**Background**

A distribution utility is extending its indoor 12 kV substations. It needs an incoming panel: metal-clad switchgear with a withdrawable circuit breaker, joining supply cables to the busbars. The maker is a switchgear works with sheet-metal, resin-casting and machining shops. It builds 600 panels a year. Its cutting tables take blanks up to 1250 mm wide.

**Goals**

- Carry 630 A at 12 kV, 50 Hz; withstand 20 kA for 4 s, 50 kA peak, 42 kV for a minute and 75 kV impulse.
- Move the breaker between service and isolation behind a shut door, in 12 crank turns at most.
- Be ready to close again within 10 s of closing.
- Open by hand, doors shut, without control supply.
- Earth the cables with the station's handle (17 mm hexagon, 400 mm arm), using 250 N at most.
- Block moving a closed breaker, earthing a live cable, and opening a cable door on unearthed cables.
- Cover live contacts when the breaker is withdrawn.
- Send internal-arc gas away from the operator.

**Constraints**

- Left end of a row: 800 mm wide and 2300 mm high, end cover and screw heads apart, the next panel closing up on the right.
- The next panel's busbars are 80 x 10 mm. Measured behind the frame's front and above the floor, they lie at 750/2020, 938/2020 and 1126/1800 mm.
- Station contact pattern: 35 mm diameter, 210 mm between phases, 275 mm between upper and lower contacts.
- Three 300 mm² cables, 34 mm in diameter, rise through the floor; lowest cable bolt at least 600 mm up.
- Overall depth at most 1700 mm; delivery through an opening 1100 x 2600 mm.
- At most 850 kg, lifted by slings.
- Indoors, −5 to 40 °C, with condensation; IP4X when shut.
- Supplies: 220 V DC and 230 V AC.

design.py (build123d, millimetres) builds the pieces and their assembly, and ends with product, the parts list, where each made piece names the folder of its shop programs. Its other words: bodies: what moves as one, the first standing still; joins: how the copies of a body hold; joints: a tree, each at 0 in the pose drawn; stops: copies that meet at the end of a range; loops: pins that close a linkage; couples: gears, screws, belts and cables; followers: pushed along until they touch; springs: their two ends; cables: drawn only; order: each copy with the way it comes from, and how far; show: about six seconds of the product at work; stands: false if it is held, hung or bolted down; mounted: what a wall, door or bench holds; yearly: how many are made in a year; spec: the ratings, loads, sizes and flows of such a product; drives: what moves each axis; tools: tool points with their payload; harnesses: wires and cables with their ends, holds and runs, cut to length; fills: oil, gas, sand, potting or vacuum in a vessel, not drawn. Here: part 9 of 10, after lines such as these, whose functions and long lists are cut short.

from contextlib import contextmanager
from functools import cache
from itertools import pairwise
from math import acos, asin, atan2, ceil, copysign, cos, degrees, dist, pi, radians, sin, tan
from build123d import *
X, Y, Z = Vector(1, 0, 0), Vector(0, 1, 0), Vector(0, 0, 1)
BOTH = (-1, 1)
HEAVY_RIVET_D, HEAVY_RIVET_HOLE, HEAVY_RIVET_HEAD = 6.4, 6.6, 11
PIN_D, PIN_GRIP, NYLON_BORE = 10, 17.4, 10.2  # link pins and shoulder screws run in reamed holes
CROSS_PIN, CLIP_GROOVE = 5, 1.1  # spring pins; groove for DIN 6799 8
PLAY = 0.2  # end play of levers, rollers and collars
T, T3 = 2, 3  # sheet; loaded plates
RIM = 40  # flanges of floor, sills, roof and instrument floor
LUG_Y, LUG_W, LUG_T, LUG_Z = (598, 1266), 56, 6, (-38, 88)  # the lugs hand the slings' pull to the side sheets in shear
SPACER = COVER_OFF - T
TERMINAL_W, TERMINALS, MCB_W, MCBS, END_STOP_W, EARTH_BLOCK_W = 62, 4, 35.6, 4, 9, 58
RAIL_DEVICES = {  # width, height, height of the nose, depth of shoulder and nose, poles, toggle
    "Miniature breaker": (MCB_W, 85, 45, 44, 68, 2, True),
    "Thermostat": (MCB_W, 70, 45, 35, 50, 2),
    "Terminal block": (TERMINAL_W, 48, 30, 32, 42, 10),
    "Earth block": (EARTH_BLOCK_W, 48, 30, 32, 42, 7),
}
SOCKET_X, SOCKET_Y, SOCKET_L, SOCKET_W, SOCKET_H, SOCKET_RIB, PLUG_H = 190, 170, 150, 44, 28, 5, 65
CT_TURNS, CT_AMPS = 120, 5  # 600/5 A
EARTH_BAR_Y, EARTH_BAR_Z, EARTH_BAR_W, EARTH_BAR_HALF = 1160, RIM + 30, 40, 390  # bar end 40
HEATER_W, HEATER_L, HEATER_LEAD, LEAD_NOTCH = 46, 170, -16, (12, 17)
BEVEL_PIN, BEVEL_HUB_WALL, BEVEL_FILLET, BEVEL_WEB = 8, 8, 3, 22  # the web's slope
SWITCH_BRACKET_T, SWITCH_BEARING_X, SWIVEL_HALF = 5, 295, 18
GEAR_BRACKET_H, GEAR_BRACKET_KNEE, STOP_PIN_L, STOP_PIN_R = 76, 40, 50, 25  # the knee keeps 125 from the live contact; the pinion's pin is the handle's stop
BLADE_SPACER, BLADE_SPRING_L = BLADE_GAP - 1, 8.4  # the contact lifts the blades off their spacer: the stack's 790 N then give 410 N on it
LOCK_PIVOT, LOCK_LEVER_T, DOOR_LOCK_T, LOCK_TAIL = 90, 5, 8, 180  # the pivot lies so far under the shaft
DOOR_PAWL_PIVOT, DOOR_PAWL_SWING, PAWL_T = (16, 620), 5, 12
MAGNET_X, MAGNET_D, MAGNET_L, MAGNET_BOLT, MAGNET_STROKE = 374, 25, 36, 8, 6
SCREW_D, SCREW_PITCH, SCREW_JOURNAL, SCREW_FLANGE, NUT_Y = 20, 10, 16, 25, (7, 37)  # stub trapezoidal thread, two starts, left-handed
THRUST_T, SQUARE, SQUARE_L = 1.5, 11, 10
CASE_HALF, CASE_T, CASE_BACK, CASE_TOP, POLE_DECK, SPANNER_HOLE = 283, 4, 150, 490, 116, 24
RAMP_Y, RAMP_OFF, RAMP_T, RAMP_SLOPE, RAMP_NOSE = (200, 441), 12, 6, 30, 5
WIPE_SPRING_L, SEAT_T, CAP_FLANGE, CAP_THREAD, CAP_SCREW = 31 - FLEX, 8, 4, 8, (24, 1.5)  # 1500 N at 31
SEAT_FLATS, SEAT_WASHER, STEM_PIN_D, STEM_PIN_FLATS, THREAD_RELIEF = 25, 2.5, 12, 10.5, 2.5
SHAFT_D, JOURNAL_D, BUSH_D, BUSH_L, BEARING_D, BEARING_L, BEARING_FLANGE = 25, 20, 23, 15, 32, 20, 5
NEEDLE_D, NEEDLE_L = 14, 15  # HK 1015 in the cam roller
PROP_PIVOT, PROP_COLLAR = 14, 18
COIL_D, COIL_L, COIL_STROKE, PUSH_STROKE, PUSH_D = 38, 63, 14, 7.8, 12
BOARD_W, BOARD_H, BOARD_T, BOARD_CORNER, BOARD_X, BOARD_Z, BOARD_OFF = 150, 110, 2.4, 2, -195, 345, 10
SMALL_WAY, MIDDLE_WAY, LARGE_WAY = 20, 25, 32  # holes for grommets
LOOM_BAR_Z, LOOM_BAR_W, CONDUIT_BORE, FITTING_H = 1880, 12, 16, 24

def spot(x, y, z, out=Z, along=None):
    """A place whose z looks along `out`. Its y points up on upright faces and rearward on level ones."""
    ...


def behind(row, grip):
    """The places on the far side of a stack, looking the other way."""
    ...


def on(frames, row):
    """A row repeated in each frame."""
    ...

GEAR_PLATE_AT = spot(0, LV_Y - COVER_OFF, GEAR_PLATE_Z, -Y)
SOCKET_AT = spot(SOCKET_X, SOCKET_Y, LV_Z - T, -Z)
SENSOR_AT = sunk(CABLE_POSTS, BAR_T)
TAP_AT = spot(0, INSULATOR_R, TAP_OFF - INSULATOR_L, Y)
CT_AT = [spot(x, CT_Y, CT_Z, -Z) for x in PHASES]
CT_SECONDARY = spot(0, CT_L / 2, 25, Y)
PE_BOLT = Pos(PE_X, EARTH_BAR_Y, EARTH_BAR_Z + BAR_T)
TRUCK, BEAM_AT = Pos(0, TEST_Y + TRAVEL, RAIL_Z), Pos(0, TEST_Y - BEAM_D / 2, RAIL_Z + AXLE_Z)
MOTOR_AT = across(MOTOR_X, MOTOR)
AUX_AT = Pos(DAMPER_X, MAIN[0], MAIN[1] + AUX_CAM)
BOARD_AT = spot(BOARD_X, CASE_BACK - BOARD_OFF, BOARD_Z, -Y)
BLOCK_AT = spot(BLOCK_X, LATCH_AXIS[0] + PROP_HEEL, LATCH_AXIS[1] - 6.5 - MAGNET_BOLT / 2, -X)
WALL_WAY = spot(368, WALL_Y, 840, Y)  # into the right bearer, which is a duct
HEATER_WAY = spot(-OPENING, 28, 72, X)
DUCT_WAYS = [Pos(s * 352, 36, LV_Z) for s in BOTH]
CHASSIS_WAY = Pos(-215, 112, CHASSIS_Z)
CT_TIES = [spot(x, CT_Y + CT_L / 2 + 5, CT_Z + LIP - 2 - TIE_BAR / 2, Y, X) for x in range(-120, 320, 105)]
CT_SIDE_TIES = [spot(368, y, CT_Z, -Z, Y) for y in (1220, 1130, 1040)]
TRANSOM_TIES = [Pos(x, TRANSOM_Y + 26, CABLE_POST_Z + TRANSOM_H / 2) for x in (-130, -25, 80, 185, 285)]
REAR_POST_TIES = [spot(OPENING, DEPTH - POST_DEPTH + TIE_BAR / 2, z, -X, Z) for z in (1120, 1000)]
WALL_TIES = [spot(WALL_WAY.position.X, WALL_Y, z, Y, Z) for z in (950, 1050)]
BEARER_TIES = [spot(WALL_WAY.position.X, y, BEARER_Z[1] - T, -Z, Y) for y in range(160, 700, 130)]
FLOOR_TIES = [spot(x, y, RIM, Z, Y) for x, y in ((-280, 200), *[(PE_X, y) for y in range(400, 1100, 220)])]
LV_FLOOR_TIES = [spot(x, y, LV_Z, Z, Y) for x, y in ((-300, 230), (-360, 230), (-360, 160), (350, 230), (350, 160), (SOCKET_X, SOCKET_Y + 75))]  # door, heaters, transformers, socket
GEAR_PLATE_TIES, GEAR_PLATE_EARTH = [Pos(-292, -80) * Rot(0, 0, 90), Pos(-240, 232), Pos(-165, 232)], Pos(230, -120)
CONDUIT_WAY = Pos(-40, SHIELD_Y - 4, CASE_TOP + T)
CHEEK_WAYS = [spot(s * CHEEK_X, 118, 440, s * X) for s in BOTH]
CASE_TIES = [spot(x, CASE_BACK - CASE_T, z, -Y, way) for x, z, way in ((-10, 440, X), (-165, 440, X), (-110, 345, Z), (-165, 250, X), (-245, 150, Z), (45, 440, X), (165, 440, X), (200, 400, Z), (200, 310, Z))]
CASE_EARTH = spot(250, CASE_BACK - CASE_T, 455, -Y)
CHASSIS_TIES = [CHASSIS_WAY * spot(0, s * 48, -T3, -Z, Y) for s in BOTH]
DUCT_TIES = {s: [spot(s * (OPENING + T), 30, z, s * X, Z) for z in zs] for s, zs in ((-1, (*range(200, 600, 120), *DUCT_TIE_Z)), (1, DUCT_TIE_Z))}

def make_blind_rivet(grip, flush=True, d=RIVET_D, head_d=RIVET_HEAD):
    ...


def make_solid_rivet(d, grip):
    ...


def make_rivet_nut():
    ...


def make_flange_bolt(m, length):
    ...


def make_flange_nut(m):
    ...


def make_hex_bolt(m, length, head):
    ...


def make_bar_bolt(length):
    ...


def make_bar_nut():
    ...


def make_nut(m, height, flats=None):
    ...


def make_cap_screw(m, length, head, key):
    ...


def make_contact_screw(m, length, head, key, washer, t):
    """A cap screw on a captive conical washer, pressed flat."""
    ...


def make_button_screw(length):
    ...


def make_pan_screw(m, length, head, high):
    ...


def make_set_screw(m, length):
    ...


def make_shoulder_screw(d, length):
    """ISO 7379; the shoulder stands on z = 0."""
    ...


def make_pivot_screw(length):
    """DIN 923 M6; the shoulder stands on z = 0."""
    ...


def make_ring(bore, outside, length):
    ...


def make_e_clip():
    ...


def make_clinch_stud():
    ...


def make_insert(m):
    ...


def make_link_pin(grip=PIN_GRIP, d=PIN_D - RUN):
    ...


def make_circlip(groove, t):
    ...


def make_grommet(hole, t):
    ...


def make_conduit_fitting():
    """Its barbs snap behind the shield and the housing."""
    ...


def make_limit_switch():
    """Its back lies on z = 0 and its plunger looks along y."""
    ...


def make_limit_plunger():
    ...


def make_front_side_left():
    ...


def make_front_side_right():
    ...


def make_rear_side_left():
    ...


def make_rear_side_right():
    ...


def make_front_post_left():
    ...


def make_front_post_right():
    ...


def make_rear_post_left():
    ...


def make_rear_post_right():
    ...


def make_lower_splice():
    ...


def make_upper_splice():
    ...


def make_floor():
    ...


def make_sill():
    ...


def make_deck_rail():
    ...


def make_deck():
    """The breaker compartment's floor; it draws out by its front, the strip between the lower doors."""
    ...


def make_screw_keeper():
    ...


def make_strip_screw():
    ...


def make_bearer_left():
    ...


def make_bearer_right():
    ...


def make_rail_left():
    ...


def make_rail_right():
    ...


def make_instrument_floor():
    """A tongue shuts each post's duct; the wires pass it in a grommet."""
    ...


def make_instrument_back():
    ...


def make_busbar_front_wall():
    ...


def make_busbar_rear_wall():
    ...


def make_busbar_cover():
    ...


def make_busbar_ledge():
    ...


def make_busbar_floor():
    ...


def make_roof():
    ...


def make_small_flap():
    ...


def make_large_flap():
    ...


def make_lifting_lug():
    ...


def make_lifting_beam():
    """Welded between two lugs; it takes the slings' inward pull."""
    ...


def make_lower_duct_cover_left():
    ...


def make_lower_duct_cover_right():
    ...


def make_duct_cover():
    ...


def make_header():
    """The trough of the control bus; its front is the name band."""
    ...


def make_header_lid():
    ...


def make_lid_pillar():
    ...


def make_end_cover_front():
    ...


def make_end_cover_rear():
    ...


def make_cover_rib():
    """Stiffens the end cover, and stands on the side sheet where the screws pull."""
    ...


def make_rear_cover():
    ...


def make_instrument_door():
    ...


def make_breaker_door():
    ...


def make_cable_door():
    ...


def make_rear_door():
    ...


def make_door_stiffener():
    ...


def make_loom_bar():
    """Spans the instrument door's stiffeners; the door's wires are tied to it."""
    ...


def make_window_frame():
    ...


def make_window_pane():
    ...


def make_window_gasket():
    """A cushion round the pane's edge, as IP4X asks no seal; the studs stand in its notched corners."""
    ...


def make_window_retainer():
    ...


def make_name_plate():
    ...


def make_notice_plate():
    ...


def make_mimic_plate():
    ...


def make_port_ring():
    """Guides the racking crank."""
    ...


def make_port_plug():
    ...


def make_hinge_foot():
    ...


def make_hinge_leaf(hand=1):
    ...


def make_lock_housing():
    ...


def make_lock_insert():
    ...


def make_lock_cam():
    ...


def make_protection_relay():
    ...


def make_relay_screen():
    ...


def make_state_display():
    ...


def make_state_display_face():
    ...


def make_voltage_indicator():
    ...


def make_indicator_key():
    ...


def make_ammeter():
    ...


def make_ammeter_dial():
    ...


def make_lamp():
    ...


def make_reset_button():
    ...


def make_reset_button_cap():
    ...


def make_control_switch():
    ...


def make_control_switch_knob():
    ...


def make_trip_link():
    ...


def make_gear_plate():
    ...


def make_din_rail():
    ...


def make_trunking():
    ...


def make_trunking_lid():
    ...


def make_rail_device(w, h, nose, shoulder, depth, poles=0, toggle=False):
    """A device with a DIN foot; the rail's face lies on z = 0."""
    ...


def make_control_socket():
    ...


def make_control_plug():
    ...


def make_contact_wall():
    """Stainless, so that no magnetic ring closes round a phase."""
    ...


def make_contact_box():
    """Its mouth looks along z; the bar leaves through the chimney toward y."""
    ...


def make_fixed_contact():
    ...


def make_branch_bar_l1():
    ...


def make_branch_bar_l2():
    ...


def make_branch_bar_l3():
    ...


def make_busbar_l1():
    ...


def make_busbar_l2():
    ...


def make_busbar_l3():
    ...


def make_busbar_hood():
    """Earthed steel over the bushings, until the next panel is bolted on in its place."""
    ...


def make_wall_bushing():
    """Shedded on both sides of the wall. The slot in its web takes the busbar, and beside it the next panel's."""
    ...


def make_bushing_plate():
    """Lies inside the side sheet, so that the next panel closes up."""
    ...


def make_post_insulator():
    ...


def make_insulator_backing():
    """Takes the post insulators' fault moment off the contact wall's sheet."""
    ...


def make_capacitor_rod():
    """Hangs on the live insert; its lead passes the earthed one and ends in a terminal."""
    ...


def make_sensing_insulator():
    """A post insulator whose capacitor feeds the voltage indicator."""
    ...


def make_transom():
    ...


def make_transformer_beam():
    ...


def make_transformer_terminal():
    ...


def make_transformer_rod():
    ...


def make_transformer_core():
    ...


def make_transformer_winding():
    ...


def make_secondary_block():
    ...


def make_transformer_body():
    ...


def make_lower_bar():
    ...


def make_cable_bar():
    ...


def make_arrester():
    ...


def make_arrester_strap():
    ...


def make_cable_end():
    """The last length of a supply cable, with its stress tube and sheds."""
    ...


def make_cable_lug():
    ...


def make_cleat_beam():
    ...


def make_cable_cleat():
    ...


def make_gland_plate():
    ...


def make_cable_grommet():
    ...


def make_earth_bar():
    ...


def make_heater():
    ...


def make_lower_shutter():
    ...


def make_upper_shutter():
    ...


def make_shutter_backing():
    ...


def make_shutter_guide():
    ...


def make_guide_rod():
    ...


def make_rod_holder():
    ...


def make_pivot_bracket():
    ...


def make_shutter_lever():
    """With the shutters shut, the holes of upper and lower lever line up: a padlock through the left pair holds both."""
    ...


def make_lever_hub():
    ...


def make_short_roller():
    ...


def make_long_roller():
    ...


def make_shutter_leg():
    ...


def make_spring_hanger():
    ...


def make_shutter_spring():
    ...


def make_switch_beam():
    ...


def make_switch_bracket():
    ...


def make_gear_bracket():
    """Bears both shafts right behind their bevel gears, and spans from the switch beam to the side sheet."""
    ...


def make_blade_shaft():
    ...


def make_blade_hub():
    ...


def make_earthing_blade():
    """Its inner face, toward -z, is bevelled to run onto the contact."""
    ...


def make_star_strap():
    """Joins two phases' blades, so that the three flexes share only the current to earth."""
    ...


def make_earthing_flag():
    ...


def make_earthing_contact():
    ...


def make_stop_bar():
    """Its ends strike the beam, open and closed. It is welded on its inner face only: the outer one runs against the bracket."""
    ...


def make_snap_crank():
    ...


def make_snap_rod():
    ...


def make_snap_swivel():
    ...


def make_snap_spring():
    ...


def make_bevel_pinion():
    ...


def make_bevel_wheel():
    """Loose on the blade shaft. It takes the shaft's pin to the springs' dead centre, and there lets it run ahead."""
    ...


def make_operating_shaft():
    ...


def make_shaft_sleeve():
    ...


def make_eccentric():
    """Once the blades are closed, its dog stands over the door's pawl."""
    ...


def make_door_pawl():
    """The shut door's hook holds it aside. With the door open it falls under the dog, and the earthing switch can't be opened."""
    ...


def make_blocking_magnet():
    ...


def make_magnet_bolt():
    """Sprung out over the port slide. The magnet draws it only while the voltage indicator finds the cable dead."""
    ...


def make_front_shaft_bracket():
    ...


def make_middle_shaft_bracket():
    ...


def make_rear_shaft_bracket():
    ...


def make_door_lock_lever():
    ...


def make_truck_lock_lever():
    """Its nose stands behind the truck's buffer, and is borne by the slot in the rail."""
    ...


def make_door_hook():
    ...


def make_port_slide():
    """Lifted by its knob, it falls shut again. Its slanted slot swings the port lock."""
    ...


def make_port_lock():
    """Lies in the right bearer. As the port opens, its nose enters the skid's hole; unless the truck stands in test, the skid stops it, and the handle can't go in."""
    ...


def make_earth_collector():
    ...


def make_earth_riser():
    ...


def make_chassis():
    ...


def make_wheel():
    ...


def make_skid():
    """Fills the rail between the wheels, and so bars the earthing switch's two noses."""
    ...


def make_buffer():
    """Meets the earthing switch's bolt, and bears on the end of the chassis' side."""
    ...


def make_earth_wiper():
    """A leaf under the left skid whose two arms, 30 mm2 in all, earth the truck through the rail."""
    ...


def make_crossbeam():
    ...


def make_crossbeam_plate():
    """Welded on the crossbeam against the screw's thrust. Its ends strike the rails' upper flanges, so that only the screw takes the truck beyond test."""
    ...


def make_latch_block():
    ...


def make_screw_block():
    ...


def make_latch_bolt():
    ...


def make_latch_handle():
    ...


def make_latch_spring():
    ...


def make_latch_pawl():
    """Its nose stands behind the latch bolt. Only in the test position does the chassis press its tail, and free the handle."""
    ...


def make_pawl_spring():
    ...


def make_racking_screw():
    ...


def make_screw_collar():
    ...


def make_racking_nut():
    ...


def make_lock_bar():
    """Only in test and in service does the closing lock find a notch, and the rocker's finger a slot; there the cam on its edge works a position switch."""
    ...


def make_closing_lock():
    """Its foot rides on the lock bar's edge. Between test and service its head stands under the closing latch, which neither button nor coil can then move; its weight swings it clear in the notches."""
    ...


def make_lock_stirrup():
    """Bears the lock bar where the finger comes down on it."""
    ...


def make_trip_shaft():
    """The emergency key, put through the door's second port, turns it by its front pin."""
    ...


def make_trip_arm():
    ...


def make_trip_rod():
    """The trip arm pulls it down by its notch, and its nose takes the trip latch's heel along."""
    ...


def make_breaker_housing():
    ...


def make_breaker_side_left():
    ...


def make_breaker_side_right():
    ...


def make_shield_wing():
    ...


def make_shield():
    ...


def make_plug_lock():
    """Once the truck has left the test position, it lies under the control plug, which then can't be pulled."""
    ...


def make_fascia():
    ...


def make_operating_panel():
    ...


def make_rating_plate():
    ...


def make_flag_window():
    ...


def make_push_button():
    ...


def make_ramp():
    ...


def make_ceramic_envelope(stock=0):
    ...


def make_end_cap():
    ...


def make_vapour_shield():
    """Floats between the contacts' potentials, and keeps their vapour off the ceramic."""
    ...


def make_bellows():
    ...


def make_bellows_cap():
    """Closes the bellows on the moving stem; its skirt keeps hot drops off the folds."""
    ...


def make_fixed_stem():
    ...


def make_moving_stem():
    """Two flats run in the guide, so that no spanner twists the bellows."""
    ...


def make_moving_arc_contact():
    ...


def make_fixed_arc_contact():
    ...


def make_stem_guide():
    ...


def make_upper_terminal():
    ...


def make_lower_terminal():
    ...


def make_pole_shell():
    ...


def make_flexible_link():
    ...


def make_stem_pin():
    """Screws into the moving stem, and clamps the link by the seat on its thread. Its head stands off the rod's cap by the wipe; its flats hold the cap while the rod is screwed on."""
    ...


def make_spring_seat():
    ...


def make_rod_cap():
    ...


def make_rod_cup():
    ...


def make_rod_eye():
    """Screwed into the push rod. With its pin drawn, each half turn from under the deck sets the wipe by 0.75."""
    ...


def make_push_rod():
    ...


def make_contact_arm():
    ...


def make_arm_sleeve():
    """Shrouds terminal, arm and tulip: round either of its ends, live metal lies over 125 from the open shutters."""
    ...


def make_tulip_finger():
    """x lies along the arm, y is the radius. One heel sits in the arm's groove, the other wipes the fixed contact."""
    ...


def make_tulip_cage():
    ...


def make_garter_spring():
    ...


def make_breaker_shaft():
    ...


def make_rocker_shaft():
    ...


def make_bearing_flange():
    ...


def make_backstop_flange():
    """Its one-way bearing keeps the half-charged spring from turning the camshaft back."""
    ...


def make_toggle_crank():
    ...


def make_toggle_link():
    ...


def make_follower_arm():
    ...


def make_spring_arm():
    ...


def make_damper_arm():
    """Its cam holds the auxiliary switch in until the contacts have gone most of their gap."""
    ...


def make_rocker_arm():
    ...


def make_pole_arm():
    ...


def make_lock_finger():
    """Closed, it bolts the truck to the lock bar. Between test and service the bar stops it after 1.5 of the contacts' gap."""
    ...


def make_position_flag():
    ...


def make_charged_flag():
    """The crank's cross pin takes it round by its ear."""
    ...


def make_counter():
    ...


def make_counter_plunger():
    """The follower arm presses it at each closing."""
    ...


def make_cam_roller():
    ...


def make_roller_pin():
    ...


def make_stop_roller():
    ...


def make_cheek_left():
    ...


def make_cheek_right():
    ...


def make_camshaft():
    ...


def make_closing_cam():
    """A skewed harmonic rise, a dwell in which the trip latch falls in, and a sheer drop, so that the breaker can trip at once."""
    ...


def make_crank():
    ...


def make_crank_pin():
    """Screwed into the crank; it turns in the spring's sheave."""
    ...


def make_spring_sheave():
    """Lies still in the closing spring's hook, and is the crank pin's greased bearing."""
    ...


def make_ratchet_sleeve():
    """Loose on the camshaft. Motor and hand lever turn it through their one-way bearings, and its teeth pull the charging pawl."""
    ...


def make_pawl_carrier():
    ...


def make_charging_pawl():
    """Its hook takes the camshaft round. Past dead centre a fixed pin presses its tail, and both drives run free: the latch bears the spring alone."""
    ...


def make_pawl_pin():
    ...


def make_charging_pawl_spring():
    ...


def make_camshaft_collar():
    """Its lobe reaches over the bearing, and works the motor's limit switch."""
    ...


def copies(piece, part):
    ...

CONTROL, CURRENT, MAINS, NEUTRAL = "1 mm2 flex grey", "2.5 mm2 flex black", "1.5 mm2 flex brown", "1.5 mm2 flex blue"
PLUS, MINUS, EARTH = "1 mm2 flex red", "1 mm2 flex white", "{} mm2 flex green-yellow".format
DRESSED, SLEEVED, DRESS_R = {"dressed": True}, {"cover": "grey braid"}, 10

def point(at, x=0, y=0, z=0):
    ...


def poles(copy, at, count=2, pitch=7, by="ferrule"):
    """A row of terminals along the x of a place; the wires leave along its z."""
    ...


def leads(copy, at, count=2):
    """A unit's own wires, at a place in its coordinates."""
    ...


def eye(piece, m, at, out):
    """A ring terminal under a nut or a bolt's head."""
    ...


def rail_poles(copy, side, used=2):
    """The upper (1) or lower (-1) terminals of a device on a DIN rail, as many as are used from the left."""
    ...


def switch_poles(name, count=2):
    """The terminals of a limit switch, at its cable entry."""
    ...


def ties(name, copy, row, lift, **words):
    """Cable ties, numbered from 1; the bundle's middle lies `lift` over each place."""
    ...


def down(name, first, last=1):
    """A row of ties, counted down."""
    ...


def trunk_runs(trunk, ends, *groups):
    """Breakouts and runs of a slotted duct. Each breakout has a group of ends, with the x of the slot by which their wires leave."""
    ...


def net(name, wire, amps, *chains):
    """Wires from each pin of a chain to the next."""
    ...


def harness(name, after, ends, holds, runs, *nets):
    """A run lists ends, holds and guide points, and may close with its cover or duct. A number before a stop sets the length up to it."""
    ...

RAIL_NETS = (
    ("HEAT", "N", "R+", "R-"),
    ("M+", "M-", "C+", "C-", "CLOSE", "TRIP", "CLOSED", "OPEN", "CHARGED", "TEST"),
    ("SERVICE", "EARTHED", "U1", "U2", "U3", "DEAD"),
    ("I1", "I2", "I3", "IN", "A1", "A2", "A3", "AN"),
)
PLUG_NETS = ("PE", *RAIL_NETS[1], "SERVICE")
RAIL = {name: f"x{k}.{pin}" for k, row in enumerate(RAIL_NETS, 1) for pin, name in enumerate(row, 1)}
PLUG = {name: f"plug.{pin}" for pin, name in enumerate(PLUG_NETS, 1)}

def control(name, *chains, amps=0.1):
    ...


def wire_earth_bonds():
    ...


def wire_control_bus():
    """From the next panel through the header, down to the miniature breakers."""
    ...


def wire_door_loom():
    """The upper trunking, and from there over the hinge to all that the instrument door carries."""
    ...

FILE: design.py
def wire_field():
    """From the lower trunking: down the left post to the heaters, down the right one and through its bearer to the cable side, and to the control socket."""
    ends = {f"x{k}": rail_poles(f"Terminal block-{k}", -1, len(row)) for k, row in enumerate(RAIL_NETS, 1)}
    ends |= {f"heater{k}": leads(f"Heater-{k}", spot(HEATER_LEAD, 22 - HEATER_L / 2, 10, -Y), 3) for k in (1, 2)}
    ends |= {f"ct{k}": poles(f"Secondary block-{k}", at * CT_SECONDARY * Pos(0, 0, 8), 4, 20, "screw") for k, at in enumerate(CT_AT, 1)}
    ends |= {f"tap{k}": poles(f"Capacitor rod-{k}", at * TAP_AT * Pos(0, 0, 3), 1, by="screw") for k, at in enumerate(SENSOR_AT, 1)}
    ends |= {"earthed": switch_poles("earthed"), "plug": poles("Control socket-1", behind([SOCKET_AT], 0)[0], len(PLUG_NETS), 5), "earth": eye("Bolt M6x16", 6, GEAR_PLATE_AT * GEAR_PLATE_EARTH, -Z)}
    ends["magnet"] = leads("Blocking magnet-1", spot(0, 0, MAGNET_L))
    ends |= {"pe": rail_poles("Earth block-1", -1, 7), "bar": eye("Bolt M8x16", 8, PE_BOLT, -Y)}
    holds, runs = trunk_runs("Trunking-2", ends, {"x1": -88}, {"x2": 0}, {"x3": 30}, {"x4": 115}, {"pe": 180, "earth": 230})
    holds |= ties("floor", "Instrument floor-1", LV_FLOOR_TIES[1:], 8)
    holds |= ties("left", "Front post left-1", DUCT_TIES[-1], 7) | ties("base", "Floor-1", FLOOR_TIES, 5) | ties("right", "Front post right-1", DUCT_TIES[1], 8)
    holds |= ties("bearer", "Bearer right-1", BEARER_TIES, 8, after="Bearer right-1")  # looped on the bench, and drawn tight from above
    holds |= ties("wall", "Contact wall-1", WALL_TIES, 8) | ties("side", "Transformer beam-1", CT_SIDE_TIES, 8)
    holds |= ties("beam", "Transformer beam-1", CT_TIES, 7) | ties("post", "Rear post right-1", REAR_POST_TIES, 4) | ties("transom", "Transom-1", TRANSOM_TIES, 4)
    holds["fork6"] = {"at": point(WALL_WAY, z=20), "along": Y}
    near = lambda name, *offset: {**ends, **holds}[name]["at"] + offset
    runs += [
        ["fork1", near("fork1", -180, 0, 0), near("floor1", 0, 40, 0), "floor1", DRESSED | SLEEVED],
        ["fork5", near("fork5", 131, 0, 0), near("floor3", 0, 40, 0), "floor3", DRESSED | SLEEVED],
        ["fork4", near("fork4", 30, 0, 0), near("fork4", 30, 0, -45), near("floor5", 0, 40, 0), "floor5", DRESSED],
        ["floor5", near("plug", 0, 32, 58), "plug", SLEEVED],
        ["floor1", "floor2", point(DUCT_WAYS[0], 0, 28, 26), DUCT_WAYS[0].position, *down("left", 9, 5), near("left5", -14, 0, -180), *down("left", 4), point(HEATER_WAY, 0, 25, -22), HEATER_WAY.position, "base1", "heater1", SLEEVED],
        [*down("base", len(FLOOR_TIES))[::-1], 105, "bar"],
        ["left5", near("left5", 0, 0, -25), near("heater2", 0, -115, 0), "heater2", DRESSED | SLEEVED],
        ["floor3", "floor4", point(DUCT_WAYS[1], 0, 32, 32), DUCT_WAYS[1].position, *down("right", 5), SLEEVED],
        ["right1", near("right1", 0, 0, -40), near("bearer1", 0, -105, 0), "bearer1", DRESSED | SLEEVED],
        ["bearer1", near("bearer1", 0, 25, 0), near("magnet", 0, 100, 0), "magnet", DRESSED | SLEEVED],
        [*down("bearer", 5)[::-1], WALL_WAY.position, "fork6", point(WALL_WAY, 0, 40, 44), "wall1", "wall2", *down("side", 3), near("beam5", 62, -2, -28), *down("beam", 5), SLEEVED],
        ["fork6", near("fork6", 0, 20, 0), near("earthed", 0, -35, 0), "earthed", DRESSED | SLEEVED],
        ["side1", near("side1", 0, 25, 0), near("post1", -4, -20, 45), near("post1", 0, 0, 22), "post1", DRESSED | SLEEVED],
        ["post1", "post2", near("transom5", 28, -10, 25), *down("transom", 5), SLEEVED],
        *[[f"beam{2 * k - 1}", near(f"ct{k}", 30, 40, 15), f"ct{k}", SLEEVED] for k in (1, 2, 3)],
        *[[f"transom{2 * k - 1}", near(f"tap{k}", 15, 5, 28), f"tap{k}"] for k in (1, 2, 3)],
    ]
    harness(
        "Field wiring", "Control socket-1", ends, holds, runs,
        net("HEAT", MAINS, 0.25, f"heater1.1 {RAIL['HEAT']} heater2.1"),
        net("N", NEUTRAL, 0.25, f"heater1.2 {RAIL['N']} heater2.2"),
        net("PE", EARTH(6), 0, "bar.1 pe.1", "pe.7 earth.1"),  # each protective conductor has a pole of its own
        net("PE", EARTH(1.5), 0, "heater1.3 pe.2", "heater2.3 pe.3", f"pe.4 {PLUG['PE']}"),
        *[control(name, f"{RAIL[name]} {PLUG[name]}") for name in PLUG_NETS[1:]],
        control("C+", f"{RAIL['C+']} earthed.1"),
        control("EARTHED", f"{RAIL['EARTHED']} earthed.2"),
        control("DEAD", f"{RAIL['DEAD']} magnet.1"),
        control("C-", f"{RAIL['C-']} magnet.2"),
        *[control(f"U{k}", f"{RAIL[f'U{k}']} tap{k}.1") for k in (1, 2, 3)],
        *[net(f"{core}{k}", CURRENT, CT_AMPS, f"{RAIL[f'{core}{k}']} ct{k}.{pin}") for core, pin in (("I", 1), ("A", 3)) for k in (1, 2, 3)],
        *[net(star, CURRENT, CT_AMPS, f"{RAIL[star]} ct3.{pin} ct2.{pin} ct1.{pin}") + net(f"{star}>PE", EARTH(2.5), 0, f"{RAIL[star]} pe.{pole}") for star, pin, pole in (("IN", 2, 5), ("AN", 4, 6))],
    )


def wire_truck():
    """From the control plug through its conduit to board, motor, coils and switches."""
    board, fitting, aux = TRUCK * BOARD_AT, TRUCK * CONDUIT_WAY, TRUCK * AUX_AT * spot(0, -22, 31, -Y)
    ends = {
        "plug": {"on": "Control socket-1", "drawn": "Control plug-1", "by": "heavy-duty 46", "at": point(SOCKET_AT, SOCKET_L / 2 + 4, 0, SOCKET_H + 40), "out": -X, "fitted_in_place": True},
        **{ref.lower(): {"board": "Control board-1", "ref": ref, "at": point(board, 0, s * (BOARD_H / 2 - 6), 6), "out": s * Z} for ref, s in (("J1", 1), ("J2", -1))},
        "motor": poles("Charging motor-1", TRUCK * MOTOR_AT * spot(0, 28, 115, Y), pitch=12, by="spade 4.8"),
        "closing": leads("Release coil-1", spot(COIL_D / 2, 0, 45, X)),
        "tripping": leads("Release coil-2", spot(COIL_D / 2, 0, 45, X)),
        "aux": {**poles("Auxiliary switch-1", aux), "pins": {str(k + 1): point(aux, (k // 2 - 2.5) * 11, 13 - 26 * (k % 2)) for k in range(10)}},
        "magnet": poles("Closing magnet-1", TRUCK * BLOCK_AT * Pos(0, 0, MAGNET_L)),
        "charged": switch_poles("charged", 6),
        "service": switch_poles("service", 4),
        "test": switch_poles("test", 4),
        "earth": eye("Bolt M6x16", 6, TRUCK * CASE_EARTH, -X),
    }
    holds = ties("wall", "Breaker housing-1", on([TRUCK], CASE_TIES), 6) | ties("chassis", "Chassis-1", on([TRUCK], CHASSIS_TIES), 5)
    holds["fitting"] = {"by": "Conduit fitting-1", "at": point(fitting, z=7), "along": Z}
    near, (left, right), hole = lambda name, *offset: {**ends, **holds}[name]["at"] + offset, on([TRUCK], CHEEK_WAYS), TRUCK * CHASSIS_WAY
    holds["fork"] = {"at": point(left, z=12), "along": X}
    runs = [
        ["plug", 400, near("plug", -170, 20, -20), near("fitting", -20, -40, 80), "fitting", {"cover": f"conduit {CONDUIT_BORE}"}],
        ["fitting", 135, near("fitting", -5, 35, -55), near("wall1", -35, -22, 0), "wall1"],
        ["wall1", "fork", near("wall3", -22, -15, 68), "wall3", "wall4", "wall5", SLEEVED],
        ["fork", 61, "wall2", "j1"],
        ["wall4", "j2"],
        ["wall3", near("magnet", -19, 0, 8), "magnet"],
        ["wall1", "wall6", right.position, "wall7", "wall8", "wall9", near("aux", -18, 58, 39), near("aux", -10, 0, 39), near("aux", -5, -32, 22), "aux", SLEEVED],
        ["wall7", near("motor", -20, 20, 56), "motor"],
        ["wall1", near("charged", 12, 15, 55), "charged"],
        *[["wall1", near(name, 18, 8, 18), name] for name in ("closing", "tripping")],
        ["wall7", 80, "earth"],
    ]
    for s, tie, switch in zip(BOTH, ("chassis1", "chassis2"), ("service", "test")):
        runs.append(["wall5", near("wall5", 0, 0, -25), point(hole, 0, 3 * s, 25), point(hole, 0, 3 * s, -16), near(tie, 0, -18 * s, 0), tie, DRESSED | SLEEVED])
        runs.append([tie, switch, SLEEVED])
    from_plug = {  # the auxiliary switch's contacts 1-2 and 9-10 are closed while the breaker is open
        "M+": "charged.1", "M-": "j1.5", "C+": "aux.7 charged.3 aux.9 service.1 test.1", "C-": "j1.3", "CLOSE": "j1.4", "TRIP": "aux.5",
        "CLOSED": "aux.8", "OPEN": "aux.10", "CHARGED": "charged.4", "TEST": "test.2", "SERVICE": "service.2",
    }
    harness(
        "Truck wiring", "Conduit fitting-1", ends, holds, runs,
        net("PE", EARTH(1.5), 0, f"{PLUG['PE']} earth.1"),
        *[control(name, f"{PLUG[name]} {chain}") for name, chain in from_plug.items()],
        control("RUN", "charged.2 j1.6", "j2.1 motor.1", amps=0.35),
        control("M-", "j2.2 motor.2", amps=0.35),
        control("CLOSE", "service.3 j2.3 test.3"),  # the closing coil is fed only through a position switch
        control("IN POSITION", "service.4 test.4 charged.5"),
        control("SPRING READY", "charged.6 closing.1"),  # and only while the spring is charged
        control("C+", "test.1 magnet.1"),
        control("CLOSING", "closing.2 aux.1"),
        control("READY", "aux.2 j2.5"),
        control("HOLD", "j2.4 aux.3"),
        control("C-", "aux.4 j2.6", "tripping.2 j2.7", "magnet.2 j1.2"),
        control("RELEASE", "aux.6 j1.1", "j2.8 tripping.1"),
    )


wire_earth_bonds()
wire_control_bus()
wire_door_loom()
wire_field()
wire_truck()


if __name__ == "__main__":
    assembly = Compound(children=[
        *copies("Flush rivet 4.8x10", make_blind_rivet(4)),  # Flush rivet 4.8x10
        *copies("Flush rivet 4.8x12", make_blind_rivet(5)),  # Flush rivet 4.8x12
        *copies("Flush rivet 6.4x13", make_blind_rivet(T + SWITCH_BRACKET_T, True, HEAVY_RIVET_D, HEAVY_RIVET_HEAD)),  # Flush rivet 6.4x13
        *copies("Flush rivet 6.4x14", make_blind_rivet(T + LUG_T, True, HEAVY_RIVET_D, HEAVY_RIVET_HEAD)),  # Flush rivet 6.4x14
        *copies("Dome rivet 4.8x8", make_blind_rivet(4, False)),  # Dome rivet 4.8x8
        *copies("Dome rivet 4.8x10", make_blind_rivet(5, False)),  # Dome rivet 4.8x10
        *copies("Plate rivet", make_solid_rivet(3, 3)),  # Plate rivet
        *copies("Cover knob", make_solid_rivet(4, 2)),  # Cover knob
        *copies("Rivet nut", make_rivet_nut()),  # Rivet nut
        *copies("Bolt M6x16", make_flange_bolt(6, 16)),  # Bolt M6x16
        *copies("Bolt M8x16", make_flange_bolt(8, 16)),  # Bolt M8x16
        *copies("Bolt M8x20", make_flange_bolt(8, 20)),  # Bolt M8x20
        *copies("Bolt M8x25", make_flange_bolt(8, 25)),  # Bolt M8x25
        *copies("Bolt M8x55", make_flange_bolt(8, 55)),  # Bolt M8x55
        *copies("Bolt M8x60", make_flange_bolt(8, 60)),  # Bolt M8x60
        *copies("Flange nut M5", make_flange_nut(5)),  # Flange nut M5
        *copies("Flange nut M6", make_flange_nut(6)),  # Flange nut M6
        *copies("Flange nut M8", make_flange_nut(8)),  # Flange nut M8
        *copies("Lock nut M8", make_flange_nut(8)),  # Lock nut M8
        *copies("Hex bolt M12x25", make_hex_bolt(12, 25, 7.5)),  # Hex bolt M12x25
        *copies("Bar bolt M12x25", make_bar_bolt(25)),  # Bar bolt M12x25
        *copies("Bar bolt M12x30", make_bar_bolt(30)),  # Bar bolt M12x30
        *copies("Bar bolt M12x40", make_bar_bolt(40)),  # Bar bolt M12x40
        *copies("Bar nut", make_bar_nut()),  # Bar nut
        *copies("Thin nut M12", make_nut(12, 6)),  # Thin nut M12
        *copies("Weld nut M12", make_nut(12, 10, 19)),  # Weld nut M12

        *copies("Cap screw M8x20", make_contact_screw(8, 20, 13, 6, 17, 2)),  # Cap screw M8x20
        *copies("Cap screw M10x20", make_cap_screw(10, 20, 16, 8)),  # Cap screw M10x20
        *copies("Cap screw M10x40", make_cap_screw(10, 40, 16, 8)),  # Cap screw M10x40
        *copies("Cap screw M12x45", make_contact_screw(12, 45, 18, 10, 24, 3)),  # Cap screw M12x45
        *copies("Button screw M6x12", make_button_screw(12)),  # Button screw M6x12
        *copies("Button screw M6x35", make_button_screw(35)),  # Button screw M6x35
        *copies("Pan screw M3x8", make_pan_screw(3, 8, 5.6, 2.4)),  # Pan screw M3x8
        *copies("Pan screw M4x35", make_pan_screw(4, 35, 8, 3.1)),  # Pan screw M4x35
        *copies("Pan screw M5x10", make_pan_screw(5, 10, 9.5, 3.7)),  # Pan screw M5x10
        *copies("Pan screw M5x16", make_pan_screw(5, 16, 9.5, 3.7)),  # Pan screw M5x16
        *copies("Set screw M5x5", make_set_screw(5, 5)),  # Set screw M5x5
        *copies("Shoulder screw 10x16", make_shoulder_screw(10, 16)),  # Shoulder screw 10x16
        *copies("Shoulder screw 10x12", make_shoulder_screw(10, PAWL_T + PLAY)),  # Shoulder screw 10x12
        *copies("Shoulder screw 10x20", make_shoulder_screw(10, 20)),  # Shoulder screw 10x20
        *copies("Shoulder screw 10x40", make_shoulder_screw(10, 40)),  # Shoulder screw 10x40
        *copies("Shoulder screw 12x20", make_shoulder_screw(12, 20)),  # Shoulder screw 12x20
        *copies("Pivot screw 2", make_pivot_screw(2)),  # Pivot screw 2
        *copies("Pivot screw 5", make_pivot_screw(5)),  # Pivot screw 5
        *copies("Pivot screw 8", make_pivot_screw(DOOR_LOCK_T)),  # Pivot screw 8
        *copies("Pivot screw 10", make_pivot_screw(10)),  # Pivot screw 10
        *copies("Spring pin 5x18", make_ring(3, CROSS_PIN, 18)),  # Spring pin 5x18
        *copies("Spring pin 5x24", make_ring(3, CROSS_PIN, 24)),  # Spring pin 5x24
        *copies("Spring pin 5x30", make_ring(3, CROSS_PIN, 30)),  # Spring pin 5x30
        *copies("Spring pin 5x40", make_ring(3, CROSS_PIN, 40)),  # Spring pin 5x40
        *copies("Spring pin 8x40", make_ring(5, BEVEL_PIN, 40)),  # Spring pin 8x40
        *copies("Spring pin 8x50", make_ring(5, BEVEL_PIN, STOP_PIN_L)),  # Spring pin 8x50
        *copies("E-clip", make_e_clip()),  # E-clip
        *copies("Circlip 14", make_circlip(PROP_PIVOT - 0.6, 1)),  # Circlip 14
        *copies("Clinch stud", make_clinch_stud()),  # Clinch stud
        *copies("Insert M10", make_insert(10)),  # Insert M10
        *copies("Insert M12", make_insert(12)),  # Insert M12
        *copies("Link pin", make_link_pin()),  # Link pin
        *copies("Grommet 20x2", make_grommet(SMALL_WAY, T)),  # Grommet 20x2
        *copies("Grommet 25x2", make_grommet(MIDDLE_WAY, T)),  # Grommet 25x2
        *copies("Grommet 20x3", make_grommet(SMALL_WAY, T3)),  # Grommet 20x3
        *copies("Grommet 20x4", make_grommet(SMALL_WAY, CASE_T)),  # Grommet 20x4
        *copies("Grommet 32x3", make_grommet(LARGE_WAY, T3)),  # Grommet 32x3
        *copies("Conduit fitting", make_conduit_fitting()),  # Conduit fitting
        *copies("Limit switch", make_limit_switch()),  # Limit switch
        *copies("Limit plunger", make_limit_plunger()),  # Limit plunger
        *copies("Front side left", make_front_side_left()),  # Front side left
        *copies("Front side right", make_front_side_right()),  # Front side right
        *copies("Rear side left", make_rear_side_left()),  # Rear side left
        *copies("Rear side right", make_rear_side_right()),  # Rear side right
        *copies("Front post left", make_front_post_left()),  # Front post left
        *copies("Front post right", make_front_post_right()),  # Front post right
        *copies("Rear post left", make_rear_post_left()),  # Rear post left
        *copies("Rear post right", make_rear_post_right()),  # Rear post right
        *copies("Lower splice", make_lower_splice()),  # Lower splice
        *copies("Upper splice", make_upper_splice()),  # Upper splice
        *copies("Floor", make_floor()),  # Floor
        *copies("Sill", make_sill()),  # Sill
        *copies("Deck rail", make_deck_rail()),  # Deck rail
        *copies("Deck", make_deck()),  # Deck
        *copies("Screw keeper", make_screw_keeper()),  # Screw keeper
        *copies("Strip screw", make_strip_screw()),  # Strip screw
        *copies("Bearer left", make_bearer_left()),  # Bearer left
        *copies("Bearer right", make_bearer_right()),  # Bearer right
        *copies("Rail left", make_rail_left()),  # Rail left
        *copies("Rail right", make_rail_right()),  # Rail right
        *copies("Instrument floor", make_instrument_floor()),  # Instrument floor
        *copies("Instrument back", make_instrument_back()),  # Instrument back
        *copies("Busbar front wall", make_busbar_front_wall()),  # Busbar front wall
        *copies("Busbar rear wall", make_busbar_rear_wall()),  # Busbar rear wall
        *copies("Busbar cover", make_busbar_cover()),  # Busbar cover
        *copies("Busbar ledge", make_busbar_ledge()),  # Busbar ledge
        *copies("Busbar floor", make_busbar_floor()),  # Busbar floor
        *copies("Roof", make_roof()),  # Roof
        *copies("Small flap", make_small_flap()),  # Small flap
        *copies("Large flap", make_large_flap()),  # Large flap
        *copies("Lifting lug", make_lifting_lug()),  # Lifting lug
        *copies("Lifting beam", make_lifting_beam()),  # Lifting beam
        *copies("Duct cover", make_duct_cover()),  # Duct cover
        *copies("Lower duct cover left", make_lower_duct_cover_left()),  # Lower duct cover left
        *copies("Lower duct cover right", make_lower_duct_cover_right()),  # Lower duct cover right
        *copies("Header", make_header()),  # Header
        *copies("Header lid", make_header_lid()),  # Header lid
        *copies("Lid pillar", make_lid_pillar()),  # Lid pillar
        *copies("End cover front", make_end_cover_front()),  # End cover front
        *copies("End cover rear", make_end_cover_rear()),  # End cover rear
        *copies("Cover rib", make_cover_rib()),  # Cover rib
        *copies("Rear cover", make_rear_cover()),  # Rear cover
        *copies("Spacer", make_ring(8.4, 14, SPACER)),  # Spacer
        *copies("Instrument door", make_instrument_door()),  # Instrument door
        *copies("Breaker door", make_breaker_door()),  # Breaker door
        *copies("Cable door", make_cable_door()),  # Cable door
        *copies("Rear door", make_rear_door()),  # Rear door
        *copies("Door stiffener", make_door_stiffener()),  # Door stiffener
        *copies("Loom bar", make_loom_bar()),  # Loom bar
        *copies("Window frame", make_window_frame()),  # Window frame
        *copies("Window pane", make_window_pane()),  # Window pane
        *copies("Window gasket", make_window_gasket()),  # Window gasket
        *copies("Window retainer", make_window_retainer()),  # Window retainer
        *copies("Name plate", make_name_plate()),  # Name plate
        *copies("Notice plate", make_notice_plate()),  # Notice plate
        *copies("Mimic plate", make_mimic_plate()),  # Mimic plate
        *copies("Port ring", make_port_ring()),  # Port ring
        *copies("Port plug", make_port_plug()),  # Port plug
        *copies("Hinge foot", make_hinge_foot()),  # Hinge foot
        *copies("Hinge leaf", make_hinge_leaf()),  # Hinge leaf
        *copies("Rear hinge foot", make_hinge_foot()),  # Rear hinge foot
        *copies("Rear hinge leaf", make_hinge_leaf(-1)),  # Rear hinge leaf
        *copies("Lock housing", make_lock_housing()),  # Lock housing
        *copies("Lock insert", make_lock_insert()),  # Lock insert
        *copies("Lock cam", make_lock_cam()),  # Lock cam
        *copies("Panel nut", make_nut(22, 5, 27)),  # Panel nut
        *copies("Protection relay", make_protection_relay()),  # Protection relay
        *copies("Relay screen", make_relay_screen()),  # Relay screen
        *copies("State display", make_state_display()),  # State display
        *copies("State display face", make_state_display_face()),  # State display face
        *copies("Voltage indicator", make_voltage_indicator()),  # Voltage indicator
        *copies("Indicator key", make_indicator_key()),  # Indicator key
        *copies("Ammeter", make_ammeter()),  # Ammeter
        *copies("Ammeter dial", make_ammeter_dial()),  # Ammeter dial
        *copies("Yellow lamp", make_lamp()),  # Yellow lamp
        *copies("Green lamp", make_lamp()),  # Green lamp
        *copies("Red lamp", make_lamp()),  # Red lamp
        *copies("Reset button", make_reset_button()),  # Reset button
        *copies("Reset button cap", make_reset_button_cap()),  # Reset button cap
        *copies("Control switch", make_control_switch()),  # Control switch
        *copies("Control switch knob", make_control_switch_knob()),  # Control switch knob
        *copies("Trip link", make_trip_link()),  # Trip link
        *copies("Gear plate", make_gear_plate()),  # Gear plate
        *copies("DIN rail", make_din_rail()),  # DIN rail
        *copies("Trunking", make_trunking()),  # Trunking
        *copies("Trunking lid", make_trunking_lid()),  # Trunking lid
        *copies("Miniature breaker", make_rail_device(*RAIL_DEVICES["Miniature breaker"])),  # Miniature breaker
        *copies("Thermostat", make_rail_device(*RAIL_DEVICES["Thermostat"])),  # Thermostat
        *copies("Terminal block", make_rail_device(*RAIL_DEVICES["Terminal block"])),  # Terminal block
        *copies("Earth block", make_rail_device(*RAIL_DEVICES["Earth block"])),  # Earth block
        *copies("End stop", make_rail_device(END_STOP_W, 45, 20, 20, 30)),  # End stop
        *copies("Control socket", make_control_socket()),  # Control socket
        *copies("Control plug", make_control_plug()),  # Control plug
        *copies("Contact wall", make_contact_wall()),  # Contact wall
        *copies("Contact box", make_contact_box()),  # Contact box
        *copies("Fixed contact", make_fixed_contact()),  # Fixed contact
        *copies("Branch bar L1", make_branch_bar_l1()),  # Branch bar L1
        *copies("Branch bar L2", make_branch_bar_l2()),  # Branch bar L2
        *copies("Branch bar L3", make_branch_bar_l3()),  # Branch bar L3
        *copies("Busbar L1", make_busbar_l1()),  # Busbar L1
        *copies("Busbar L2", make_busbar_l2()),  # Busbar L2
        *copies("Busbar L3", make_busbar_l3()),  # Busbar L3
        *copies("Busbar hood", make_busbar_hood()),  # Busbar hood
        *copies("Wall bushing", make_wall_bushing()),  # Wall bushing
        *copies("Bushing plate", make_bushing_plate()),  # Bushing plate
        *copies("Post insulator", make_post_insulator()),  # Post insulator
        *copies("Insulator backing", make_insulator_backing()),  # Insulator backing
        *copies("Sensing insulator", make_sensing_insulator()),  # Sensing insulator
        *copies("Capacitor rod", make_capacitor_rod()),  # Capacitor rod
        *copies("Transom", make_transom()),  # Transom
        *copies("Transformer beam", make_transformer_beam()),  # Transformer beam
        *copies("Transformer terminal", make_transformer_terminal()),  # Transformer terminal
        *copies("Transformer rod", make_transformer_rod()),  # Transformer rod
        *copies("Transformer core", make_transformer_core()),  # Transformer core
        *copies("Transformer winding", make_transformer_winding()),  # Transformer winding
        *copies("Secondary block", make_secondary_block()),  # Secondary block
        *copies("Transformer body", make_transformer_body()),  # Transformer body
        *copies("Lower bar", make_lower_bar()),  # Lower bar
        *copies("Cable bar", make_cable_bar()),  # Cable bar
        *copies("Arrester", make_arrester()),  # Arrester
        *copies("Arrester strap", make_arrester_strap()),  # Arrester strap
        *copies("Cable end", make_cable_end()),  # Cable end
        *copies("Cable lug", make_cable_lug()),  # Cable lug
        *copies("Cleat beam", make_cleat_beam()),  # Cleat beam
        *copies("Cable cleat", make_cable_cleat()),  # Cable cleat
        *copies("Gland plate", make_gland_plate()),  # Gland plate
        *copies("Cable grommet", make_cable_grommet()),  # Cable grommet
        *copies("Earth bar", make_earth_bar()),  # Earth bar
        *copies("Earth bar spacer", make_ring(8.4, 20, EARTH_BAR_Z - RIM)),  # Earth bar spacer
        *copies("Heater", make_heater()),  # Heater
        *copies("Lower shutter", make_lower_shutter()),  # Lower shutter
        *copies("Upper shutter", make_upper_shutter()),  # Upper shutter
        *copies("Shutter backing", make_shutter_backing()),  # Shutter backing
        *copies("Shutter guide", make_shutter_guide()),  # Shutter guide
        *copies("Guide rod", make_guide_rod()),  # Guide rod
        *copies("Rod holder", make_rod_holder()),  # Rod holder
        *copies("Pivot bracket", make_pivot_bracket()),  # Pivot bracket
        *copies("Shutter lever", make_shutter_lever()),  # Shutter lever
        *copies("Lever hub", make_lever_hub()),  # Lever hub
        *copies("Short roller", make_short_roller()),  # Short roller
        *copies("Long roller", make_long_roller()),  # Long roller
        *copies("Shutter leg", make_shutter_leg()),  # Shutter leg
        *copies("Spring hanger", make_spring_hanger()),  # Spring hanger
        *copies("Shutter spring", make_shutter_spring()),  # Shutter spring
        *copies("Switch beam", make_switch_beam()),  # Switch beam
        *copies("Switch bracket", make_switch_bracket()),  # Switch bracket
        *copies("Gear bracket", make_gear_bracket()),  # Gear bracket
        *copies("Blade shaft", make_blade_shaft()),  # Blade shaft
        *copies("Blade hub", make_blade_hub()),  # Blade hub
        *copies("Earthing blade", make_earthing_blade()),  # Earthing blade
        *copies("Star strap", make_star_strap()),  # Star strap
        *copies("Earthed flag", make_earthing_flag()),  # Earthed flag
        *copies("Unearthed flag", make_earthing_flag()),  # Unearthed flag
        *copies("Blade spacer", make_ring(8.4, 14, BLADE_SPACER)),  # Blade spacer
        *copies("Blade spring", make_ring(8.2, 16, BLADE_SPRING_L)),  # Blade spring
        *copies("Earthing contact", make_earthing_contact()),  # Earthing contact
        *copies("Stop bar", make_stop_bar()),  # Stop bar
        *copies("Snap crank", make_snap_crank()),  # Snap crank
        *copies("Snap rod", make_snap_rod()),  # Snap rod
        *copies("Snap swivel", make_snap_swivel()),  # Snap swivel
        *copies("Snap spring", make_snap_spring()),  # Snap spring
        *copies("Bevel pinion", make_bevel_pinion()),  # Bevel pinion
        *copies("Bevel wheel", make_bevel_wheel()),  # Bevel wheel
        *copies("Operating shaft", make_operating_shaft()),  # Operating shaft
        *copies("Shaft sleeve", make_shaft_sleeve()),  # Shaft sleeve
        *copies("Eccentric", make_eccentric()),  # Eccentric
        *copies("Front shaft bracket", make_front_shaft_bracket()),  # Front shaft bracket
        *copies("Middle shaft bracket", make_middle_shaft_bracket()),  # Middle shaft bracket
        *copies("Rear shaft bracket", make_rear_shaft_bracket()),  # Rear shaft bracket
        *copies("Door lock lever", make_door_lock_lever()),  # Door lock lever
        *copies("Truck lock lever", make_truck_lock_lever()),  # Truck lock lever
        *copies("Door hook", make_door_hook()),  # Door hook
        *copies("Door pawl", make_door_pawl()),  # Door pawl
        *copies("Blocking magnet", make_blocking_magnet()),  # Blocking magnet
        *copies("Magnet bolt", make_magnet_bolt()),  # Magnet bolt
        *copies("Port slide", make_port_slide()),  # Port slide
        *copies("Port lock", make_port_lock()),  # Port lock
        *copies("Earth collector", make_earth_collector()),  # Earth collector
        *copies("Earth riser", make_earth_riser()),  # Earth riser
        *copies("Chassis", make_chassis()),  # Chassis
        *copies("Wheel", make_wheel()),  # Wheel
        *copies("Skid", make_skid()),  # Skid
        *copies("Buffer", make_buffer()),  # Buffer
        *copies("Earth wiper", make_earth_wiper()),  # Earth wiper
        *copies("Crossbeam", make_crossbeam()),  # Crossbeam
        *copies("Crossbeam plate", make_crossbeam_plate()),  # Crossbeam plate
        *copies("Latch block", make_latch_block()),  # Latch block
        *copies("Screw block", make_screw_block()),  # Screw block
        *copies("Latch bolt", make_latch_bolt()),  # Latch bolt
        *copies("Latch handle", make_latch_handle()),  # Latch handle
        *copies("Latch spring", make_latch_spring()),  # Latch spring
        *copies("Latch pawl", make_latch_pawl()),  # Latch pawl
        *copies("Pawl spring", make_pawl_spring()),  # Pawl spring
        *copies("Racking screw", make_racking_screw()),  # Racking screw
        *copies("Screw collar", make_screw_collar()),  # Screw collar
        *copies("Thrust washer", make_ring(SCREW_JOURNAL + 0.2, 28, THRUST_T)),  # Thrust washer
        *copies("End washer", make_ring(8.4, 28, 3)),  # End washer
        *copies("Racking nut", make_racking_nut()),  # Racking nut
        *copies("Lock bar", make_lock_bar()),  # Lock bar
        *copies("Closing lock", make_closing_lock()),  # Closing lock
        *copies("Lock stirrup", make_lock_stirrup()),  # Lock stirrup
        *copies("Trip shaft", make_trip_shaft()),  # Trip shaft
        *copies("Trip arm", make_trip_arm()),  # Trip arm
        *copies("Trip rod", make_trip_rod()),  # Trip rod
        *copies("Breaker housing", make_breaker_housing()),  # Breaker housing
        *copies("Breaker side left", make_breaker_side_left()),  # Breaker side left
        *copies("Breaker side right", make_breaker_side_right()),  # Breaker side right
        *copies("Shield wing", make_shield_wing()),  # Shield wing
        *copies("Shield", make_shield()),  # Shield
        *copies("Plug lock", make_plug_lock()),  # Plug lock
        *copies("Fascia", make_fascia()),  # Fascia
        *copies("Operating panel", make_operating_panel()),  # Operating panel
        *copies("Rating plate", make_rating_plate()),  # Rating plate
        *copies("Flag window", make_flag_window()),  # Flag window
        *copies("Close button", make_push_button()),  # Close button
        *copies("Trip button", make_push_button()),  # Trip button
        *copies("Ramp", make_ramp()),  # Ramp
        *copies("Ramp spacer", make_ring(8.4, 18, RAMP_OFF)),  # Ramp spacer
        *copies("Ceramic envelope", make_ceramic_envelope()),  # Ceramic envelope
        *copies("End cap", make_end_cap()),  # End cap
        *copies("Vapour shield", make_vapour_shield()),  # Vapour shield
        *copies("Bellows", make_bellows()),  # Bellows
        *copies("Bellows cap", make_bellows_cap()),  # Bellows cap
        *copies("Fixed stem", make_fixed_stem()),  # Fixed stem
        *copies("Moving stem", make_moving_stem()),  # Moving stem
        *copies("Fixed arc contact", make_fixed_arc_contact()),  # Fixed arc contact
        *copies("Moving arc contact", make_moving_arc_contact()),  # Moving arc contact
        *copies("Stem guide", make_stem_guide()),  # Stem guide
        *copies("Upper terminal", make_upper_terminal()),  # Upper terminal
        *copies("Lower terminal", make_lower_terminal()),  # Lower terminal
        *copies("Pole shell", make_pole_shell()),  # Pole shell
        *copies("Flexible link", make_flexible_link()),  # Flexible link
        *copies("Spring seat", make_spring_seat()),  # Spring seat
        *copies("Conical washer M10", make_ring(10.5, 23, SEAT_WASHER)),  # Conical washer M10
        *copies("Contact spring", make_ring(12.5, 25, WIPE_SPRING_L)),  # Contact spring
        *copies("Stem pin", make_stem_pin()),  # Stem pin
        *copies("Rod cap", make_rod_cap()),  # Rod cap
        *copies("Rod cup", make_rod_cup()),  # Rod cup
        *copies("Rod eye", make_rod_eye()),  # Rod eye
        *copies("Push rod", make_push_rod()),  # Push rod
        *copies("Contact arm", make_contact_arm()),  # Contact arm
        *copies("Arm sleeve", make_arm_sleeve()),  # Arm sleeve
        *copies("Tulip finger", make_tulip_finger()),  # Tulip finger
        *copies("Tulip cage", make_tulip_cage()),  # Tulip cage
        *copies("Garter spring", make_garter_spring()),  # Garter spring
        *copies("Breaker shaft", make_breaker_shaft()),  # Breaker shaft
        *copies("Rocker shaft", make_rocker_shaft()),  # Rocker shaft
        *copies("Bearing flange", make_bearing_flange()),  # Bearing flange
        *copies("Backstop flange", make_backstop_flange()),  # Backstop flange
        *copies("Bearing bush", make_ring(JOURNAL_D + 0.05, BUSH_D, BUSH_L)),  # Bearing bush
        *copies("Toggle crank", make_toggle_crank()),  # Toggle crank
        *copies("Toggle link", make_toggle_link()),  # Toggle link
        *copies("Follower arm", make_follower_arm()),  # Follower arm
        *copies("Spring arm", make_spring_arm()),  # Spring arm
        *copies("Damper arm", make_damper_arm()),  # Damper arm
        *copies("Rocker arm", make_rocker_arm()),  # Rocker arm
        *copies("Pole arm", make_pole_arm()),  # Pole arm
        *copies("Lock finger", make_lock_finger()),  # Lock finger
        *copies("Position flag", make_position_flag()),  # Position flag
        *copies("Open flag", make_position_flag()),  # Open flag
        *copies("Charged flag", make_charged_flag()),  # Charged flag
        *copies("Counter", make_counter()),  # Counter
        *copies("Counter plunger", make_counter_plunger()),  # Counter plunger
        *copies("Cam roller", make_cam_roller()),  # Cam roller
        *copies("Needle bearing", make_ring(PIN_D, NEEDLE_D, NEEDLE_L)),  # Needle bearing
        *copies("Roller pin", make_roller_pin()),  # Roller pin
        *copies("Stop roller", make_stop_roller()),  # Stop roller
        *copies("Cheek left", make_cheek_left()),  # Cheek left
        *copies("Cheek right", make_cheek_right()),  # Cheek right
        *copies("Camshaft", make_camshaft()),  # Camshaft
        *copies("Closing cam", make_closing_cam()),  # Closing cam
        *copies("Crank", make_crank()),  # Crank
        *copies("Crank pin", make_crank_pin()),  # Crank pin
        *copies("Spring sheave", make_spring_sheave()),  # Spring sheave
        *copies("Camshaft collar", make_camshaft_collar()),  # Camshaft collar
        *copies("Ratchet sleeve", make_ratchet_sleeve()),  # Ratchet sleeve
        *copies("Pawl carrier", make_pawl_carrier()),  # Pawl carrier
        *copies("Charging pawl", make_charging_pawl()),  # Charging pawl
        *copies("Pawl pin", make_pawl_pin()),  # Pawl pin
        *copies("Charging pawl spring", make_charging_pawl_spring()),  # Charging pawl spring
